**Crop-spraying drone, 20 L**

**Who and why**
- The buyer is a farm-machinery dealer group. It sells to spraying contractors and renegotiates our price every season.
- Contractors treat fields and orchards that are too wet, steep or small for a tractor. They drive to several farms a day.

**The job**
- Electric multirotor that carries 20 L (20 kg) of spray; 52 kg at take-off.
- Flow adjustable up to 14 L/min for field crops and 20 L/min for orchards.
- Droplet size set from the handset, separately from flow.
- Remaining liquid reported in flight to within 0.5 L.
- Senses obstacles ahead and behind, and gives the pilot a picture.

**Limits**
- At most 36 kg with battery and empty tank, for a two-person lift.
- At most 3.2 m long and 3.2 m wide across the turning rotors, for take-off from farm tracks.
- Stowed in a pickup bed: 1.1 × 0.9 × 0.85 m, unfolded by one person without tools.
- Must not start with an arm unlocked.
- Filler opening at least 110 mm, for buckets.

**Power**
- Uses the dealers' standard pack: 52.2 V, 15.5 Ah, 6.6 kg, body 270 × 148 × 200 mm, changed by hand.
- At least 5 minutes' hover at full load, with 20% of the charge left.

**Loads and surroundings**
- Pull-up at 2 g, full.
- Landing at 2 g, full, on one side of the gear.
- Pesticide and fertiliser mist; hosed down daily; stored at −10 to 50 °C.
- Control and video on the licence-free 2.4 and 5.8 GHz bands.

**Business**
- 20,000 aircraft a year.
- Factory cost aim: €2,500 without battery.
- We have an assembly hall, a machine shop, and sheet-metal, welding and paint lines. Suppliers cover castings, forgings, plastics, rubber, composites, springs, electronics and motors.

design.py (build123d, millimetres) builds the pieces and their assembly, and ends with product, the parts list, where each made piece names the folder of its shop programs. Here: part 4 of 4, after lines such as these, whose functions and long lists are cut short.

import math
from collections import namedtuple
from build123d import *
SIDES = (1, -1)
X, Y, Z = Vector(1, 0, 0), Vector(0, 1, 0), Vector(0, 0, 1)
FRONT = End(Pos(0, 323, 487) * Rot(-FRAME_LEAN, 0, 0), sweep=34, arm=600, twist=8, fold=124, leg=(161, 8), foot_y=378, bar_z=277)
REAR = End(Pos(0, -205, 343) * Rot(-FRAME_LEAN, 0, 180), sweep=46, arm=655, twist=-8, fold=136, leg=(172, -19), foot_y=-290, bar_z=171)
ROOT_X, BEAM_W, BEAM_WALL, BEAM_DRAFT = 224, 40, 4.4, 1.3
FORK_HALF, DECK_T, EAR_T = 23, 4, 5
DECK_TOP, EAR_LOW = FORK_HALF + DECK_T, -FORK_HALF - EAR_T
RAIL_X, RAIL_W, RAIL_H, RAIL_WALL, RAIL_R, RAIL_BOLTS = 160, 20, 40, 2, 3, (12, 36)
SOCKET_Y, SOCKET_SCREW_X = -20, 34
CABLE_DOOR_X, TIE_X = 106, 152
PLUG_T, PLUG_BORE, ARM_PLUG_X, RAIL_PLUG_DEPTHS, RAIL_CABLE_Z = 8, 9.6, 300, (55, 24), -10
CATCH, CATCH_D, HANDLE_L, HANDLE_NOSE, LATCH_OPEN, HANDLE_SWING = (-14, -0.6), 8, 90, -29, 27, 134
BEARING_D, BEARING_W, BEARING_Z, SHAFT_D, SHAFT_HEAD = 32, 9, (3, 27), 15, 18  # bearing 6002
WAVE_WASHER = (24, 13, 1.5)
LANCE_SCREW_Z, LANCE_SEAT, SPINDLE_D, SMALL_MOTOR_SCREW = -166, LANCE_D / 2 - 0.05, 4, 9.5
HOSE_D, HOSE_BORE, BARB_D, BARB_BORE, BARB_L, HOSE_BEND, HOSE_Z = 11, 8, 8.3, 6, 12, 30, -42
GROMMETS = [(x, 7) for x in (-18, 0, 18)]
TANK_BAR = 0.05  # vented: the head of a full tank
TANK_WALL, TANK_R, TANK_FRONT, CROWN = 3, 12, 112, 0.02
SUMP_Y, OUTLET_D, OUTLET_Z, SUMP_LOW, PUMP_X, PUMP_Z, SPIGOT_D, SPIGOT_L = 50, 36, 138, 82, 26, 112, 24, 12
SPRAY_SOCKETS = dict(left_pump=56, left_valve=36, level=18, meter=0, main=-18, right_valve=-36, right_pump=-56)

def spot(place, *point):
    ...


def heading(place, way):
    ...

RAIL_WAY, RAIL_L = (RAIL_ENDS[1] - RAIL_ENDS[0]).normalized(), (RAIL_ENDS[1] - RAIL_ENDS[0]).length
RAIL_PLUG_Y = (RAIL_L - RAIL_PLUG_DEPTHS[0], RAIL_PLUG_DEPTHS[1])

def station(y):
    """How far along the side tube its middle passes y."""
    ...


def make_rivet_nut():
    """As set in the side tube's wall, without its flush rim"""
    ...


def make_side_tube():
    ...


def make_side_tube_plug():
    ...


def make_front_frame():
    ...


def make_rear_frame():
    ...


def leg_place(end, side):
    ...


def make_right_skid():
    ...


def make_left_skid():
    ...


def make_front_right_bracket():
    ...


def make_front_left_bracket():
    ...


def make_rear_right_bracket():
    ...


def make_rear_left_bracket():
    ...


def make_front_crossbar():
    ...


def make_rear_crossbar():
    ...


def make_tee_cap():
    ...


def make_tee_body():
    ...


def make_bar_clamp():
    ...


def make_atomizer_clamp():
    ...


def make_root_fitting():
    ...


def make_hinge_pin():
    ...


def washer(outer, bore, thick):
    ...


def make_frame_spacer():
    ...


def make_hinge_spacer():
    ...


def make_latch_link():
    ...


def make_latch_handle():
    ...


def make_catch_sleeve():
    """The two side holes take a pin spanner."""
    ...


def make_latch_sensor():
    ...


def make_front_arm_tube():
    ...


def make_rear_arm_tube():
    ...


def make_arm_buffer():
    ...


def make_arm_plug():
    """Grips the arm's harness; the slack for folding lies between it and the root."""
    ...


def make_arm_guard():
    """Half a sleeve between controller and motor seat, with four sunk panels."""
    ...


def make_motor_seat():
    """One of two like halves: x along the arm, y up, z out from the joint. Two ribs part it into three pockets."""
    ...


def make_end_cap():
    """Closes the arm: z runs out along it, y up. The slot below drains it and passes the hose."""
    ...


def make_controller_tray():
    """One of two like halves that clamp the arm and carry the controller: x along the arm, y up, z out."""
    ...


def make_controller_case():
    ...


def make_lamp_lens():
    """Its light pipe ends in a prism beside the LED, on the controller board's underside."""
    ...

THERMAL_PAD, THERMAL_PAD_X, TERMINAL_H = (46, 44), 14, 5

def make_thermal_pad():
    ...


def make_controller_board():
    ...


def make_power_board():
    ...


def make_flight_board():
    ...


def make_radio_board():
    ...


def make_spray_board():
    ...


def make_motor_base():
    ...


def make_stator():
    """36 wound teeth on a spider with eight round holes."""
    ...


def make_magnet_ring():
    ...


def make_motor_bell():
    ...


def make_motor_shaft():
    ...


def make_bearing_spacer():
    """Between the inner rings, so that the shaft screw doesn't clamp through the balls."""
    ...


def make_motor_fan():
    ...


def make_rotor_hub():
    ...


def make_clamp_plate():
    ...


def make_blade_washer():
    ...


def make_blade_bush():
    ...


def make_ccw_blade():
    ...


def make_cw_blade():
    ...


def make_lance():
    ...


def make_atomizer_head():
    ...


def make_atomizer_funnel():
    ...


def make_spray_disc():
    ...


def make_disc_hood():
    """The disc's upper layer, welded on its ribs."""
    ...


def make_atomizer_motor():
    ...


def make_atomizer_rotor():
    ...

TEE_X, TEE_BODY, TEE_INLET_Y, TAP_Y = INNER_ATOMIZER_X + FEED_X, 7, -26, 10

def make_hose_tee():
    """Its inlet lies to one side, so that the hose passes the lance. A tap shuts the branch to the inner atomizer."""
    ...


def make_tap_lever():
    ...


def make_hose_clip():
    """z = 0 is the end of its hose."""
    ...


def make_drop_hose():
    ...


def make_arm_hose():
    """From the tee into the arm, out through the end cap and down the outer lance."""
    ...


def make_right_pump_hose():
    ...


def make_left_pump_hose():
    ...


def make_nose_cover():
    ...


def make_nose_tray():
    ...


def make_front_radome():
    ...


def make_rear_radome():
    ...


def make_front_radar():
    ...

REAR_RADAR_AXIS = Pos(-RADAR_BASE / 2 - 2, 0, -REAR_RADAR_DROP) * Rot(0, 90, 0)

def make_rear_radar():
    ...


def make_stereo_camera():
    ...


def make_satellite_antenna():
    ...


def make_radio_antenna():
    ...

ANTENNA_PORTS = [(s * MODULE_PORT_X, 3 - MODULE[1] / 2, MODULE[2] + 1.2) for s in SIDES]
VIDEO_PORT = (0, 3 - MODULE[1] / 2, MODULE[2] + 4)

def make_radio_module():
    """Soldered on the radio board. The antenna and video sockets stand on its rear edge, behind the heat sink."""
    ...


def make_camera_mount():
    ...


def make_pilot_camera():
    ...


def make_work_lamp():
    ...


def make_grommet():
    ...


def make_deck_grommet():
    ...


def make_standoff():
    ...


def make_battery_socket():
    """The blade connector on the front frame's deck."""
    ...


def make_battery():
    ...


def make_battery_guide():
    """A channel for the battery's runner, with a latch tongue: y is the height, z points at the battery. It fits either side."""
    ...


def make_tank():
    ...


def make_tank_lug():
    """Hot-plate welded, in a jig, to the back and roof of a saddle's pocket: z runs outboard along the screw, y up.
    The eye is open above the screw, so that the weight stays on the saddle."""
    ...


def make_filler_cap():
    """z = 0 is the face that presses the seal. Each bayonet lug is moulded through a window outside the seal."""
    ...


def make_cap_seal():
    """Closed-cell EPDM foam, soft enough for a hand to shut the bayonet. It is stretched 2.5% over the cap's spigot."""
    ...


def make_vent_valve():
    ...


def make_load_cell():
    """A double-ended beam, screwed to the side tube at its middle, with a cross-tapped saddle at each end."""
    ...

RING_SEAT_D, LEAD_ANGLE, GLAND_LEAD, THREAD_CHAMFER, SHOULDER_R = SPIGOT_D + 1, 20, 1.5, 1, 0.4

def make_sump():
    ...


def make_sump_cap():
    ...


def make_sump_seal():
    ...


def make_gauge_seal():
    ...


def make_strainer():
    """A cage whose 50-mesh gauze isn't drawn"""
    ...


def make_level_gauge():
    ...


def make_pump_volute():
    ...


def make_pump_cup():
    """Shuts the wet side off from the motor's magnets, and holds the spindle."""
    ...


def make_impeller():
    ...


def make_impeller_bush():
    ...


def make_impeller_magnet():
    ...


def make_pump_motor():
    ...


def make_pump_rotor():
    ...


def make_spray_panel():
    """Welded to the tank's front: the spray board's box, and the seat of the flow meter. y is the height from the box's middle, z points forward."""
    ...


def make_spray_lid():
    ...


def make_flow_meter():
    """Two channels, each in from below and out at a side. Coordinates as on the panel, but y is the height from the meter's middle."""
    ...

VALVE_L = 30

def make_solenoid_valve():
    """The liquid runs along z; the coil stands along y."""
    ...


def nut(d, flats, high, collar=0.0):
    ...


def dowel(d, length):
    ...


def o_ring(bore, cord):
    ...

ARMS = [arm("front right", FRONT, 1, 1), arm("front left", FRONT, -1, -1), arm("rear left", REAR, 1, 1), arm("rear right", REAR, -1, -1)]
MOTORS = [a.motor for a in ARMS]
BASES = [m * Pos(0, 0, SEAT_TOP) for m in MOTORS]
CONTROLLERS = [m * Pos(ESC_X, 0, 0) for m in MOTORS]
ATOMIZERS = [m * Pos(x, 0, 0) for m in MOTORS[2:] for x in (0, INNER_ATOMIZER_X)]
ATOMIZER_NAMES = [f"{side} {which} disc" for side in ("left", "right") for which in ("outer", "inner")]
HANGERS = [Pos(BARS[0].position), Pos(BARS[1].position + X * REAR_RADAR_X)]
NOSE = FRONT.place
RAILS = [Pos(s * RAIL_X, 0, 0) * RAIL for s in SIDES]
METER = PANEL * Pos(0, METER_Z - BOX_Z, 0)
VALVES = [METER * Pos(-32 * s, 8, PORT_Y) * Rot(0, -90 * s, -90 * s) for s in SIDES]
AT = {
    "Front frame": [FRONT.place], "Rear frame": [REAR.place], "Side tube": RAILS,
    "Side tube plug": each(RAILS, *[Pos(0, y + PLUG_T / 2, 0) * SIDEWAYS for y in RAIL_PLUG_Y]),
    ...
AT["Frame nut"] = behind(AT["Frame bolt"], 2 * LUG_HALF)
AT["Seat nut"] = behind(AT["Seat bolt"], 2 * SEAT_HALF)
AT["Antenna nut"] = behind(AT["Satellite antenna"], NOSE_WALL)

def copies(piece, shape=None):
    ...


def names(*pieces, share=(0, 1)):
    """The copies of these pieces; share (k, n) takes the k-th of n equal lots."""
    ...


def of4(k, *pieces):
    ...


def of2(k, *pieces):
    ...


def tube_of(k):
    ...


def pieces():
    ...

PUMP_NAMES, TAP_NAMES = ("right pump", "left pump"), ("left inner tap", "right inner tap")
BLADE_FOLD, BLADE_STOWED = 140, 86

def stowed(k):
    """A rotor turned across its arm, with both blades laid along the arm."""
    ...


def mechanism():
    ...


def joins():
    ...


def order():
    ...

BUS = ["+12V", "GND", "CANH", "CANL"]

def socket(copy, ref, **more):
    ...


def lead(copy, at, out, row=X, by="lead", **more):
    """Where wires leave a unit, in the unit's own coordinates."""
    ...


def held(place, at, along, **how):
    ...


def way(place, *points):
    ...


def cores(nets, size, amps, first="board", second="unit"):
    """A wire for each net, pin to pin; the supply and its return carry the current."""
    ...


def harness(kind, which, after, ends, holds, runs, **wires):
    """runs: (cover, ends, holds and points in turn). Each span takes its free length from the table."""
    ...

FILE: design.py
def arm_harness(k):
    """Supply and CAN through the beam, the fold and the tube to the controller, with a branch to the latch sensor."""
    a, power, board = ARMS[k], "Power board-1", f"Controller board-{k + 1}"
    s = a.hand if a.end is FRONT else -a.hand
    nose = lambda *points: way(NOSE, *[(s * x, y, z) for x, y, z in points])
    beam = lambda *points: way(a.end.place, *[(a.hand * x, y, z) for x, y, z in points])
    threaded_end, on_bench = dict(fitted_in_place=True, keyed="by length"), of4(k, "Terminal screw")[0]
    ends = {"supply": socket(power, f"J{2 + k}", **threaded_end), "bus": socket(power, f"J{6 + k}", **threaded_end),
            "latch": socket(power, f"J{10 + k}", **threaded_end),
            "pads": socket(board, "J1", after=on_bench), "node": socket(board, "J3", after=on_bench, fitted_in_place=True),
            "sensor": lead(f"Latch sensor-{k + 1}", (-13, 0, 3), -X, Y)}
    holds = {"tube": held(AT["Arm plug"][k], (0, 0, PLUG_T / 2), Z, by=f"Arm plug-{k + 1}"),
             "deck": held(AT["Deck grommet"][k], (0, 0, DECK_T / 2), -Z, by=f"Deck grommet-{k + 1}")}
    coil = [spot(a.hinge, 50 + 34 * i, 11 * math.cos(i * math.pi / 2), 11 * math.sin(i * math.pi / 2)) for i in range(7)]
    sensor = ("deck", *beam((164, -4, 33)), "sensor")
    if a.end is FRONT:
        holds |= {"fan": held(NOSE, (s * 114, 22, 10), -Y), "beam": held(NOSE, (s * TIE_X, -BEAM_W / 2, 18), X * s, tie="Front frame-1")}
        runs = [(None, "supply", *nose((110, 68, -4)), "fan"), (None, "bus", *nose((100, 95, 0), (119, 62, 8)), "fan"),
                (None, "latch", *nose((45, 40, 10), (90, 48, 12)), "fan"),
                (None, "fan", *nose((118, -8, 5)), "beam"), ("braid", "beam", *beam((195, -18, 4), (ROOT_X, 0, 0)), *coil, "tube"),
                ("sleeve", "beam", *beam((163, -15, 14)), *sensor)]
    else:
        rail = RAILS[s < 0]
        holds |= {"fan": held(NOSE, (s * 106, 10, -12), -Y),
                  "beam": held(NOSE, (s * 136, -19, -18), X * s, by="tape", on=f"Front {'right' if s > 0 else 'left'} bracket-1"),
                  **{hold: held(rail, (0, y, RAIL_CABLE_Z), -Y, by=plug)
                     for hold, y, plug in zip(("mouth", "rail"), RAIL_PLUG_Y, names("Side tube plug")[2 * (s < 0):])}}
        runs = [(None, "supply", *nose((103, 34, -10)), "fan"), (None, "bus", *nose((92, 27, -12)), "fan"),
                (None, "latch", *nose((45, 27, 6), (88, 30, 2)), "fan"),
                (None, "fan", *nose((114, -12, -16)), "beam"),
                ("braid", "beam", *way(rail, (0, RAIL_L - 15, RAIL_CABLE_Z - 0.5)), "mouth", "rail"),
                ("braid", "rail", *beam((175, -19, -16), (202, -14, -5), (ROOT_X, 0, 0)), *coil, "tube"),
                ("sleeve", "rail", *beam((161, -20, -6)), *sensor)]
    runs += [(None, "tube", *way(CONTROLLERS[k], (-34, 0, 4)), "pads"), ("twisted", "tube", *way(CONTROLLERS[k], (-47, 2, 6)), "node")]
    wires = [["GND", "supply.1", "pads.2", "AWG12 silicone black", 29], ["VBAT", "supply.2", "pads.1", "AWG12 silicone red", 29]]
    wires += cores(BUS[2:], "AWG26", 0, "bus", "node") + cores(["+12V_LATCH", "GND", f"LATCH{k + 1}"], "AWG26", 0.02, "latch", "sensor")
    return harness(f"{a.name.split()[0].title()} arm", a.name.split()[1], power, ends, holds, runs, wires=wires)


def phase_leads(k):
    ends = {"motor": lead(f"Stator-{k + 1}", (-44, 0, 0), -Z, Y, pitch=5.5)}
    ends |= {net: lead(copy, (0, 0, TERMINAL_H), X, Z, "ring M4") for net, copy in zip("UVW", of4(k, "Phase terminal"))}
    runs = [("braid", "motor", *way(MOTORS[k], (-50, 0, 33)), "fork"), *[(None, "fork", net) for net in "UVW"]]
    return harness("Phase leads", ARMS[k].name, f"@motor {k + 1}", ends, {"fork": held(MOTORS[k], (-88, 0, 28.5), -X)}, runs,
                   wires=[[net, f"motor.{i}", f"{net}.1", "AWG10 silicone black", 40] for i, net in enumerate("UVW", 1)])


def atomizer_lead(k):
    place, inner, tube = MOTORS[2 + k // 2], k % 2, tube_of(2 + k // 2)
    ends = {"board": socket(f"Controller board-{3 + k // 2}", f"J{5 - inner}", fitted_in_place=True, keyed="by length",
                            after=of4(2 + k // 2, "Terminal screw")[0]), "unit": lead(f"Atomizer motor-{k + 1}", (0, -6, 38), Z)}
    if inner:
        hold, inside, outside = held(place, (-262, -15.5, 0), -X, by="glue", on=tube), [(-240, -7, 12)], [(-292, -8.5, -19), (-335, -15, -50), (-368, -23, -54)]
    else:
        hold, inside, outside = held(place, (20, -15.5, 0), X, by="glue", on=tube), [(-208, -3, 10), (-100, -12, 5)], [(39, -8.5, -18),
            (35, -10, -42), (16, -22, -51)]
    run = ("sleeve", "board", *way(place, *inside), "tube", *way(place, *outside), "lance", *way(ATOMIZERS[k], (0, -15, -96)), "unit")
    holds = {"tube": hold, "lance": held(ATOMIZERS[k], (0, -23.6, -69), -Z, tie=f"Lance-{k + 1}")}
    return harness(("Outer atomizer", "Inner atomizer")[inner], ARMS[2 + k // 2].name, f"@atomizer {k + 1}", ends, holds, [run],
                   wires=cores(["VAUX", "GND", ("PWM_OUTER", "PWM_INNER")[inner]], "AWG24", 1.5))


def simple(kind, which, after, board, unit, points, nets, size, amps, cover=None):
    return harness(kind, which, after, {"board": board, "unit": unit}, {}, [(cover, "board", *points, "unit")], wires=cores(nets, size, amps))


def nose_harnesses():
    power, flight, radio, last = "Power board-1", "Flight board-1", "Radio board-1", "Radio board screw-1"
    found = [simple("Battery leads", "", power, socket(power, "J1"), lead("Battery socket-1", (0, SOCKET_Y + 13, DECK_TOP + 9), Y, pitch=10),
                    way(NOSE, (0, 34, 25)), ["VBAT", "VBAT", "GND", "GND"], "10 mm2", 58),
             simple("Stack link", "", "Flight board screw-1", socket(power, "J14"), socket(flight, "J1"), way(NOSE, (0, 147, 7)),
                    [*BUS, *(f"LATCH{k + 1}" for k in range(4)), "VSENSE", "LAMP_ON"], "AWG24", 2.3),
             simple("Front radar lead", "", last, socket(flight, "J2", keyed="by length"), lead("Front radar-1", (0, 0, 0), -Z),
                    way(NOSE, (-30, 35, 70)), BUS, "AWG26", 1, "twisted"),
             simple("Stereo lead", "", last, socket(flight, "J3", keyed="by length"), lead("Stereo camera-1", (0, 0, 0), -Z),
                    way(NOSE, (-30, 108, 70), (-5, 150, 55)), BUS, "AWG26", 0.35, "twisted"),
             simple("Camera lead", "", "Flight board screw-1", socket(flight, "J4", keyed="by length"), lead("Camera mount-1", (0, -8, 0), Z),
                    way(NOSE, (-25, 146, 8), (-12, 164, -15)), BUS, "AWG26", 0.25),
             simple("Radio link", "", last, socket(flight, "J5", keyed="by length"), socket(radio, "J1"), way(NOSE, (24, 190, 22)), BUS, "AWG26", 0.6, "twisted"),
             simple("Video lead", "", last, lead("Radio module-1", VIDEO_PORT, Z, by="JST GH 4"), lead("Camera mount-1", (0, -4.5, 0), Z),
                    way(NOSE, (8, 154, 8), (17, 152, -10), (10, 168, -15)), ["ETH_TX+", "ETH_TX-", "ETH_RX+", "ETH_RX-"], "AWG28", 0, "twisted")]
    for k, (s, side) in enumerate(zip(SIDES, ("right", "left")), 1):
        nose = lambda *points: way(NOSE, *[(s * x, y, z) for x, y, z in points])
        wall = held(NOSE, (s * 105.8, 116.9, -16), Vector(s, -2, 0).normalized(), by="tape", on="Nose tray-1")
        for kind, port, unit, holds, via in (("RTK coax", socket(radio, f"J{1 + k}", exit=heading(NOSE, -Y)), lead(f"Satellite antenna-{k}", (0, 0, -10), -Z),
                                              {}, nose((48, 158, 4), (84, 110, 36), (120, 30, 56))),
                                             ("Radio coax", lead("Radio module-1", ANTENNA_PORTS[k - 1], Z, Y, "U.FL", exit=heading(NOSE, X * s)),
                                              lead(f"Radio antenna-{k}", (0, 0, 11), Z), {"wall": wall},
                                              [*nose((52, 156, -3), (88, 138, -11)), "wall", *nose((117, 84, -14))])):
            ends = {"board": {**port, "keyed": "by length"}, "unit": unit}
            found.append(harness(kind, side, last, ends, holds, [(None, "board", *via, "unit")],
                                 cables=[{"kind": "coax", "d": 1.13, "from": "board", "to": "unit"}]))
    return found


def hanging_harnesses():
    """The three leads that leave the nose through its floor."""
    rail, leg = RAILS[1], leg_place(REAR, -1)

    def through(k, kind, ref, after, unit, holds, run, nets, size, amps, *more):
        holds["grommet"] = held(AT["Grommet"][k], (0, 0, 1), -Z, by=f"Grommet-{k + 1}")
        runs = [(None, "board", *way(NOSE, (GROMMETS[k][0], 17, 6)), "grommet"), ("sleeve", "grommet", *run), *more]
        return harness(kind, "", after, {"board": socket("Power board-1", ref, fitted_in_place=True), "unit": unit}, holds, runs,
                       wires=cores(nets, size, amps))

    return [through(0, "Rear radar lead", "J17", "Power board-1", lead("Rear radar-1", spot(REAR_RADAR_AXIS, 0, 0, -12), -X, Y),
                    {"front": held(rail, (0, station(215), -22), -Y, by="tape", on="Side tube-2"),
                     "middle": held(rail, (0, station(90), -22), -Y, tie="Side tube-2"),
                     "rear": held(rail, (0, station(-100), -22), -Y, tie="Side tube-2"), "leg": held(leg, (12, 0, 105), Z, tie="Left skid-1")},
                    [(-60, 312, 395), (-145, 288, 445), "front", "middle", "rear", (-160, -170, 290), "leg", (-140, -275, 125), "unit"],
                    ["+12V_AUX", *BUS[1:]], "AWG26", 0.75),
            through(1, "Spray lead", "J15", "Power board-1", socket("Spray board-1", "J1"),
                    {"meter": held(METER, (SPRAY_SOCKETS["main"], 31, 30), -Z, by="tape", on="Flow meter-1", after="@tank")},
                    [(5, 295, 340), (15, 220, 280), "meter"], ["VSPRAY", "VSPRAY", "GND", "GND", *BUS[2:]], "AWG24", 2.2, (None, "meter", "unit")),
            through(2, "Lamp lead", "J16", "Power board-1", lead("Work lamp-1", (26, 0, -21), Z),
                    {"bar": held(HANGERS[0], (48, -9.7, 0), -X, tie="Front crossbar-1")},
                    [(45, 325, 350), (76, 355, 296), "bar", "unit"], ["+12V_AUX", "LAMP_RETURN"], "AWG24", 0.85)]


def tank_harnesses():
    board, after = "Spray board-1", "Meter screw-1"
    found = [simple("Meter lead", "", after, socket(board, "J2"), lead("Flow meter-1", (0, 14, 34), Z), way(METER, (0, 33, 30), (0, 24, 45)),
                    ["+5V", "GND", "FLOW1", "FLOW2"], "AWG26", 0.1),
             harness("Level lead", "", after, {"board": socket(board, "J3"), "unit": lead("Level gauge-1", (0, 0, 12), Z)},
                     {"meter": held(METER, (18, 0, 35.5), -Y, by="tape", on="Flow meter-1")},
                     [(None, "board", *way(METER, (18, 33, 28)), "meter"), ("sleeve", "meter", (-6, 140, 160), (0, 110, 115), "unit")],
                     wires=cores(["+5V", "GND", "EMPTY"], "AWG26", 0.02))]
    for k, (s, side) in enumerate(zip(SIDES, ("right", "left")), 1):
        mirrored = lambda *points: [(s * x, y, z) for x, y, z in points]
        rear, tank_face = 4 - k, held(Location(), (s * 92, TANK_FRONT + 0.5, 250), -Z, by="tape", on="Tank-1")
        found += [simple("Valve lead", side, after, socket(board, f"J{5 + k}", keyed="by length"),
                         lead(f"Solenoid valve-{k}", (-s * 12, 30, VALVE_L / 2), X * -s, Y), mirrored((41, 142, 277)), ["VSPRAY", f"VALVE{k}"],
                         "AWG26", 0.11),
                  harness("Pump lead", side, after, {"board": socket(board, f"J{3 + k}", keyed="by length"), "unit": lead(f"Pump motor-{k}", (0, 25, 78), Y, Z)}, {"tank": tank_face},
                          [(None, "board", *mirrored((74, 118, 274)), "tank"), ("sleeve", "tank", *mirrored((100, 110, 145)), "unit")],
                          wires=cores(["VSPRAY", "GND", f"PUMP{k}"], "AWG24", 2.1)),
                  simple("Load cell lead", side, "@tank", socket(board, f"J{7 + k}", keyed="by length"), lead(f"Load cell-{k}", (0, 98, 6), Y),
                         mirrored((125, 120, 345), (141, 100, 400), (143, 88, 446)),
                         ["+3V3", "GND", f"CELL{k}+", f"CELL{k}-"], "AWG26", 0.01, "sleeve"),
                  # its two ear clips aren't drawn
                  harness("Spray hose", side, "@tank",
                          {"valve": lead(f"Solenoid valve-{k}", (0, 0, VALVE_L), Z, by="fitting"),
                           "tee": lead(f"Hose tee-{rear - 1}", (-TEE_BODY, TEE_INLET_Y, 0), -X, Y, "fitting")},
                          {"rail": held(RAILS[k - 1], (s * (RAIL_W + HOSE_D) / 2, station(-60), -8), -Y, tie=f"Side tube-{k}"),
                           "arm": held(MOTORS[rear], (95 - REAR.arm, -8, -24.2), X, tie=tube_of(rear))},
                          [(None, "valve", *mirrored((150, 112, 275), (180, 35, 355)), "rail", *mirrored((225, -160, 295), (275, -235, 300)), "arm", "tee")],
                          cables=[{"kind": "white PU hose", "finish": "#d9d2bd plastic", "colour": "white", "d": HOSE_D, "from": "valve", "to": "tee"}])]
    return found


def harnesses():
    return [build(k) for build in (arm_harness, phase_leads, atomizer_lead) for k in range(4)] + nose_harnesses() + hanging_harnesses() + tank_harnesses()


if __name__ == "__main__":
    assembly = Compound(children=[
        *copies("Front frame", make_front_frame()),  # Front frame
        *copies("Rear frame", make_rear_frame()),  # Rear frame
        *copies("Side tube", make_side_tube()),  # Side tube
        *copies("Side tube plug", make_side_tube_plug()),  # Side tube plug
        *copies("Frame bolt"),  # Frame bolt
        *copies("Frame spacer", make_frame_spacer()),  # Frame spacer
        *copies("Rivet nut", make_rivet_nut()),  # Rivet nut
        *copies("Ear screw"),  # Ear screw
        *copies("Right skid", make_right_skid()),  # Right skid
        *copies("Left skid", make_left_skid()),  # Left skid
        *copies("Front right bracket", make_front_right_bracket()),  # Front right bracket
        *copies("Rear right bracket", make_rear_right_bracket()),  # Rear right bracket
        *copies("Front left bracket", make_front_left_bracket()),  # Front left bracket
        *copies("Rear left bracket", make_rear_left_bracket()),  # Rear left bracket
        *copies("Bracket screw"),  # Bracket screw
        *copies("Leg bolt"),  # Leg bolt
        *copies("Leg nut", nut(4, 7, 3.2, 1.8)),  # Leg nut
        *copies("Front crossbar", make_front_crossbar()),  # Front crossbar
        *copies("Rear crossbar", make_rear_crossbar()),  # Rear crossbar
        *copies("Tee cap", make_tee_cap()),  # Tee cap
        *copies("Tee body", make_tee_body()),  # Tee body
        *copies("Tee screw"),  # Tee screw
        *copies("Crossbar screw"),  # Crossbar screw
        *copies("Bar clamp", make_bar_clamp()),  # Bar clamp
        *copies("Bar clamp screw"),  # Bar clamp screw
        *copies("Work lamp", make_work_lamp()),  # Work lamp
        *copies("Rear radar", make_rear_radar()),  # Rear radar
        *copies("Rear radome", make_rear_radome()),  # Rear radome
        *copies("Root fitting", make_root_fitting()),  # Root fitting
        *copies("Hinge pin", make_hinge_pin()),  # Hinge pin
        *copies("Hinge screw"),  # Hinge screw
        *copies("Hinge spacer", make_hinge_spacer()),  # Hinge spacer
        *copies("Catch sleeve", make_catch_sleeve()),  # Catch sleeve
        *copies("Catch bolt"),  # Catch bolt
        *copies("Catch nut", nut(5, 8, 4.7, 1.5)),  # Catch nut
        *copies("Deck grommet", make_deck_grommet()),  # Deck grommet
        *copies("Latch sensor", make_latch_sensor()),  # Latch sensor
        *copies("Sensor screw"),  # Sensor screw
        *copies("Latch link", make_latch_link()),  # Latch link
        *copies("Link pin", dowel(4, 12)),  # Link pin
        *copies("Handle pin", dowel(4, 18)),  # Handle pin
        *copies("Latch handle", make_latch_handle()),  # Latch handle
        *copies("Front arm tube", make_front_arm_tube()),  # Front arm tube
        *copies("Rear arm tube", make_rear_arm_tube()),  # Rear arm tube
        *copies("Arm buffer", make_arm_buffer()),  # Arm buffer
        *copies("Arm plug", make_arm_plug()),  # Arm plug
        *copies("Arm guard", make_arm_guard()),  # Arm guard
        *copies("Motor seat", make_motor_seat()),  # Motor seat
        *copies("Seat bolt"),  # Seat bolt
        *copies("End cap", make_end_cap()),  # End cap
        *copies("End cap screw"),  # End cap screw
        *copies("Controller tray", make_controller_tray()),  # Controller tray
        *copies("Controller case", make_controller_case()),  # Controller case
        *copies("Lamp lens", make_lamp_lens()),  # Lamp lens
        *copies("Controller board", make_controller_board()),  # Controller board
        *copies("Thermal pad", make_thermal_pad()),  # Thermal pad
        *copies("Phase terminal", washer(8, 4, TERMINAL_H)),  # Phase terminal
        *copies("Terminal screw"),  # Terminal screw
        *copies("Controller board screw"),  # Controller board screw
        *copies("Controller screw"),  # Controller screw
        *copies("Tray screw"),  # Tray screw
        *copies("Motor base", make_motor_base()),  # Motor base
        *copies("Stator", make_stator()),  # Stator
        *copies("Bearing spacer", make_bearing_spacer()),  # Bearing spacer
        *copies("Motor screw"),  # Motor screw
        *copies("Bearing outer ring", washer(BEARING_D, 21, BEARING_W)),  # Bearing outer ring
        *copies("Bearing inner ring", washer(20.4, SHAFT_D, BEARING_W)),  # Bearing inner ring
        *copies("Motor shaft", make_motor_shaft()),  # Motor shaft
        *copies("Motor bell", make_motor_bell()),  # Motor bell
        *copies("Magnet ring", make_magnet_ring()),  # Magnet ring
        *copies("Motor fan", make_motor_fan()),  # Motor fan
        *copies("Rotor hub", make_rotor_hub()),  # Rotor hub
        *copies("Shaft screw"),  # Shaft screw
        *copies("Fan screw"),  # Fan screw
        *copies("Hub screw"),  # Hub screw
        *copies("CCW blade", make_ccw_blade()),  # CCW blade
        *copies("CW blade", make_cw_blade()),  # CW blade
        *copies("Blade washer", make_blade_washer()),  # Blade washer
        *copies("Blade bush", make_blade_bush()),  # Blade bush
        *copies("Wave washer", washer(*WAVE_WASHER)),  # Wave washer
        *copies("Clamp plate", make_clamp_plate()),  # Clamp plate
        *copies("Blade bolt"),  # Blade bolt
        *copies("Lance", make_lance()),  # Lance
        *copies("Atomizer head", make_atomizer_head()),  # Atomizer head
        *copies("Atomizer funnel", make_atomizer_funnel()),  # Atomizer funnel
        *copies("Spray disc", make_spray_disc()),  # Spray disc
        *copies("Disc hood", make_disc_hood()),  # Disc hood
        *copies("Atomizer motor", make_atomizer_motor()),  # Atomizer motor
        *copies("Atomizer rotor", make_atomizer_rotor()),  # Atomizer rotor
        *copies("Atomizer motor screw"),  # Atomizer motor screw
        *copies("Disc screw"),  # Disc screw
        *copies("Lance screw"),  # Lance screw
        *copies("Atomizer clamp", make_atomizer_clamp()),  # Atomizer clamp
        *copies("Atomizer clamp screw"),  # Atomizer clamp screw
        *copies("Hose tee", make_hose_tee()),  # Hose tee
        *copies("Drop hose", make_drop_hose()),  # Drop hose
        *copies("Arm hose", make_arm_hose()),  # Arm hose
        *copies("Tap lever", make_tap_lever()),  # Tap lever
        *copies("Hose clip", make_hose_clip()),  # Hose clip
        *copies("Nose tray", make_nose_tray()),  # Nose tray
        *copies("Grommet", make_grommet()),  # Grommet
        *copies("Nose cover", make_nose_cover()),  # Nose cover
        *copies("Nose tray screw"),  # Nose tray screw
        *copies("Cover screw"),  # Cover screw
        *copies("Deck screw"),  # Deck screw
        *copies("Power board", make_power_board()),  # Power board
        *copies("Flight board", make_flight_board()),  # Flight board
        *copies("Radio board", make_radio_board()),  # Radio board
        *copies("Radio module", make_radio_module()),  # Radio module
        *copies("Standoff", make_standoff()),  # Standoff
        *copies("Flight board screw"),  # Flight board screw
        *copies("Radio board screw"),  # Radio board screw
        *copies("Front radar", make_front_radar()),  # Front radar
        *copies("Front radome", make_front_radome()),  # Front radome
        *copies("Radar screw"),  # Radar screw
        *copies("Stereo camera", make_stereo_camera()),  # Stereo camera
        *copies("Stereo screw"),  # Stereo screw
        *copies("Satellite antenna", make_satellite_antenna()),  # Satellite antenna

        *copies("Radio antenna", make_radio_antenna()),  # Radio antenna
        *copies("Camera mount", make_camera_mount()),  # Camera mount
        *copies("Pilot camera", make_pilot_camera()),  # Pilot camera
        *copies("Camera screw"),  # Camera screw
        *copies("Battery", make_battery()),  # Battery
        *copies("Battery socket", make_battery_socket()),  # Battery socket
        *copies("Socket screw"),  # Socket screw
        *copies("Battery guide", make_battery_guide()),  # Battery guide
        *copies("Guide screw"),  # Guide screw
        *copies("Tank", make_tank()),  # Tank
        *copies("Filler cap", make_filler_cap()),  # Filler cap
        *copies("Cap seal", make_cap_seal()),  # Cap seal
        *copies("Vent valve", make_vent_valve()),  # Vent valve
        *copies("Load cell", make_load_cell()),  # Load cell
        *copies("Load cell screw"),  # Load cell screw
        *copies("Tank lug", make_tank_lug()),  # Tank lug
        *copies("Tank screw"),  # Tank screw
        *copies("Sump", make_sump()),  # Sump
        *copies("Sump cap", make_sump_cap()),  # Sump cap
        *copies("Sump seal", make_sump_seal()),  # Sump seal
        *copies("Strainer", make_strainer()),  # Strainer
        *copies("Gauge seal", make_gauge_seal()),  # Gauge seal
        *copies("Level gauge", make_level_gauge()),  # Level gauge
        *copies("Thrust washer", washer(9, 4.3, 0.8)),  # Thrust washer
        *copies("Impeller bush", make_impeller_bush()),  # Impeller bush
        *copies("Port seal", o_ring(RING_SEAT_D, 2)),  # Port seal
        *copies("Pump volute", make_pump_volute()),  # Pump volute
        *copies("Pump cup", make_pump_cup()),  # Pump cup
        *copies("Impeller", make_impeller()),  # Impeller
        *copies("Impeller magnet", make_impeller_magnet()),  # Impeller magnet
        *copies("Pump spindle", dowel(SPINDLE_D, 45)),  # Pump spindle
        *copies("Pump seal", o_ring(46, 2)),  # Pump seal
        *copies("Pump motor", make_pump_motor()),  # Pump motor
        *copies("Pump rotor", make_pump_rotor()),  # Pump rotor
        *copies("Pump screw"),  # Pump screw
        *copies("Spray panel", make_spray_panel()),  # Spray panel
        *copies("Spray board", make_spray_board()),  # Spray board
        *copies("Spray board screw"),  # Spray board screw
        *copies("Spray lid", make_spray_lid()),  # Spray lid
        *copies("Lid screw"),  # Lid screw
        *copies("Flow meter", make_flow_meter()),  # Flow meter
        *copies("Meter screw"),  # Meter screw
        *copies("Solenoid valve", make_solenoid_valve()),  # Solenoid valve
        *copies("Right pump hose", make_right_pump_hose()),  # Right pump hose
        *copies("Left pump hose", make_left_pump_hose()),  # Left pump hose
        *copies("Frame nut", nut(5, 8, 4.7, 1.5)),  # Frame nut
        *copies("Seat nut", nut(4, 7, 3.2, 1.8)),  # Seat nut
        *copies("Antenna nut", nut(10, 16, 5)),  # Antenna nut
    ])

    bodies, joints, stops = mechanism()
    rotors = [f"{a.name} rotor" for a in ARMS]
    latches = lambda angle: {f"{a.name} latch": angle for a in ARMS}
    folds = lambda share: {f"{a.name} fold": share * a.end.fold for a in ARMS}
    parked = {name: stowed(k)[name] for k, name in enumerate(rotors)}
    blades = lambda angle: {f"{a.name} blade fold {i + 1}": -s * angle for a in ARMS for i, s in enumerate(SIDES)}
    product = {
        "name": "Folding four-rotor crop sprayer, 20 L",
        "yearly": 20000,
        "pieces": pieces(),
        "bodies": bodies,
        "joints": joints,
        "stops": stops,
        "joins": joins(),
        "drives": [*[{"joint": name, "by": of4(k, "Stator", "Magnet ring"), "rated": 8, "peak": 16, "speed": 18000} for k, name in enumerate(rotors)],
                   *[{"joint": name, "by": of4(k, "Atomizer motor", "Atomizer rotor"), "rated": 0.05, "peak": 0.1, "speed": 90000} for k, name in enumerate(ATOMIZER_NAMES)],
                   *[{"joint": name, "by": of2(k, "Pump motor", "Pump rotor"), "rated": 0.12, "peak": 0.2, "speed": 54000} for k, name in enumerate(PUMP_NAMES)],
                   {"joint": "camera tilt", "by": ["Camera mount-1", "Pilot camera-1"], "rated": 0.05, "peak": 0.1, "speed": 90}],
        "tools": [{"on": "Tank-1", "at": [0, -20, 420], "payload_kg": 20}],
        "balances": True,
        "carries": [{"on": ["Tank-1"], "newtons": 196}],
        "harnesses": harnesses(),
        "order": order(),
        "show": [{"move": {name: 90 for name in TAP_NAMES}, "seconds": 0.3},
                 {"move": {**{name: 1440 for name in rotors}, **{name: 2880 for name in (*ATOMIZER_NAMES, *PUMP_NAMES)}, "camera tilt": -60}, "seconds": 3, "steady": True},
                 {"move": {**{name: 1440 + angle for name, angle in parked.items()}, "camera tilt": 0}, "seconds": 0.7},
                 {"move": {**blades(BLADE_STOWED), **latches(LATCH_OPEN)}, "seconds": 0.8},
                 {"move": folds(1), "seconds": 1.5},
                 {"move": folds(0), "seconds": 1.2},
                 {"move": {**blades(0), **latches(0)}, "seconds": 0.8}],
        "spec": {"grams": 32000, "volts": 52.2, "watts": 6000,
                 # a pull-up at 2 g with 52 kg; a loaded hover takes half of it
                 "loads": [{"on": hub, "newtons": 256, "way": heading(place, Z)} for hub, place in zip(names("Motor base"), BASES)] + [{"in": "Tank-1", "bar": TANK_BAR}],
                 "flows": [{"of": "water", "bar": TANK_BAR, "in": [0, SUMP_Y, OUTLET_Z + 15], "out": spot(valve, 0, 0, VALVE_L + BARB_L - 2), "bore": 3} for valve in VALVES]},
    }
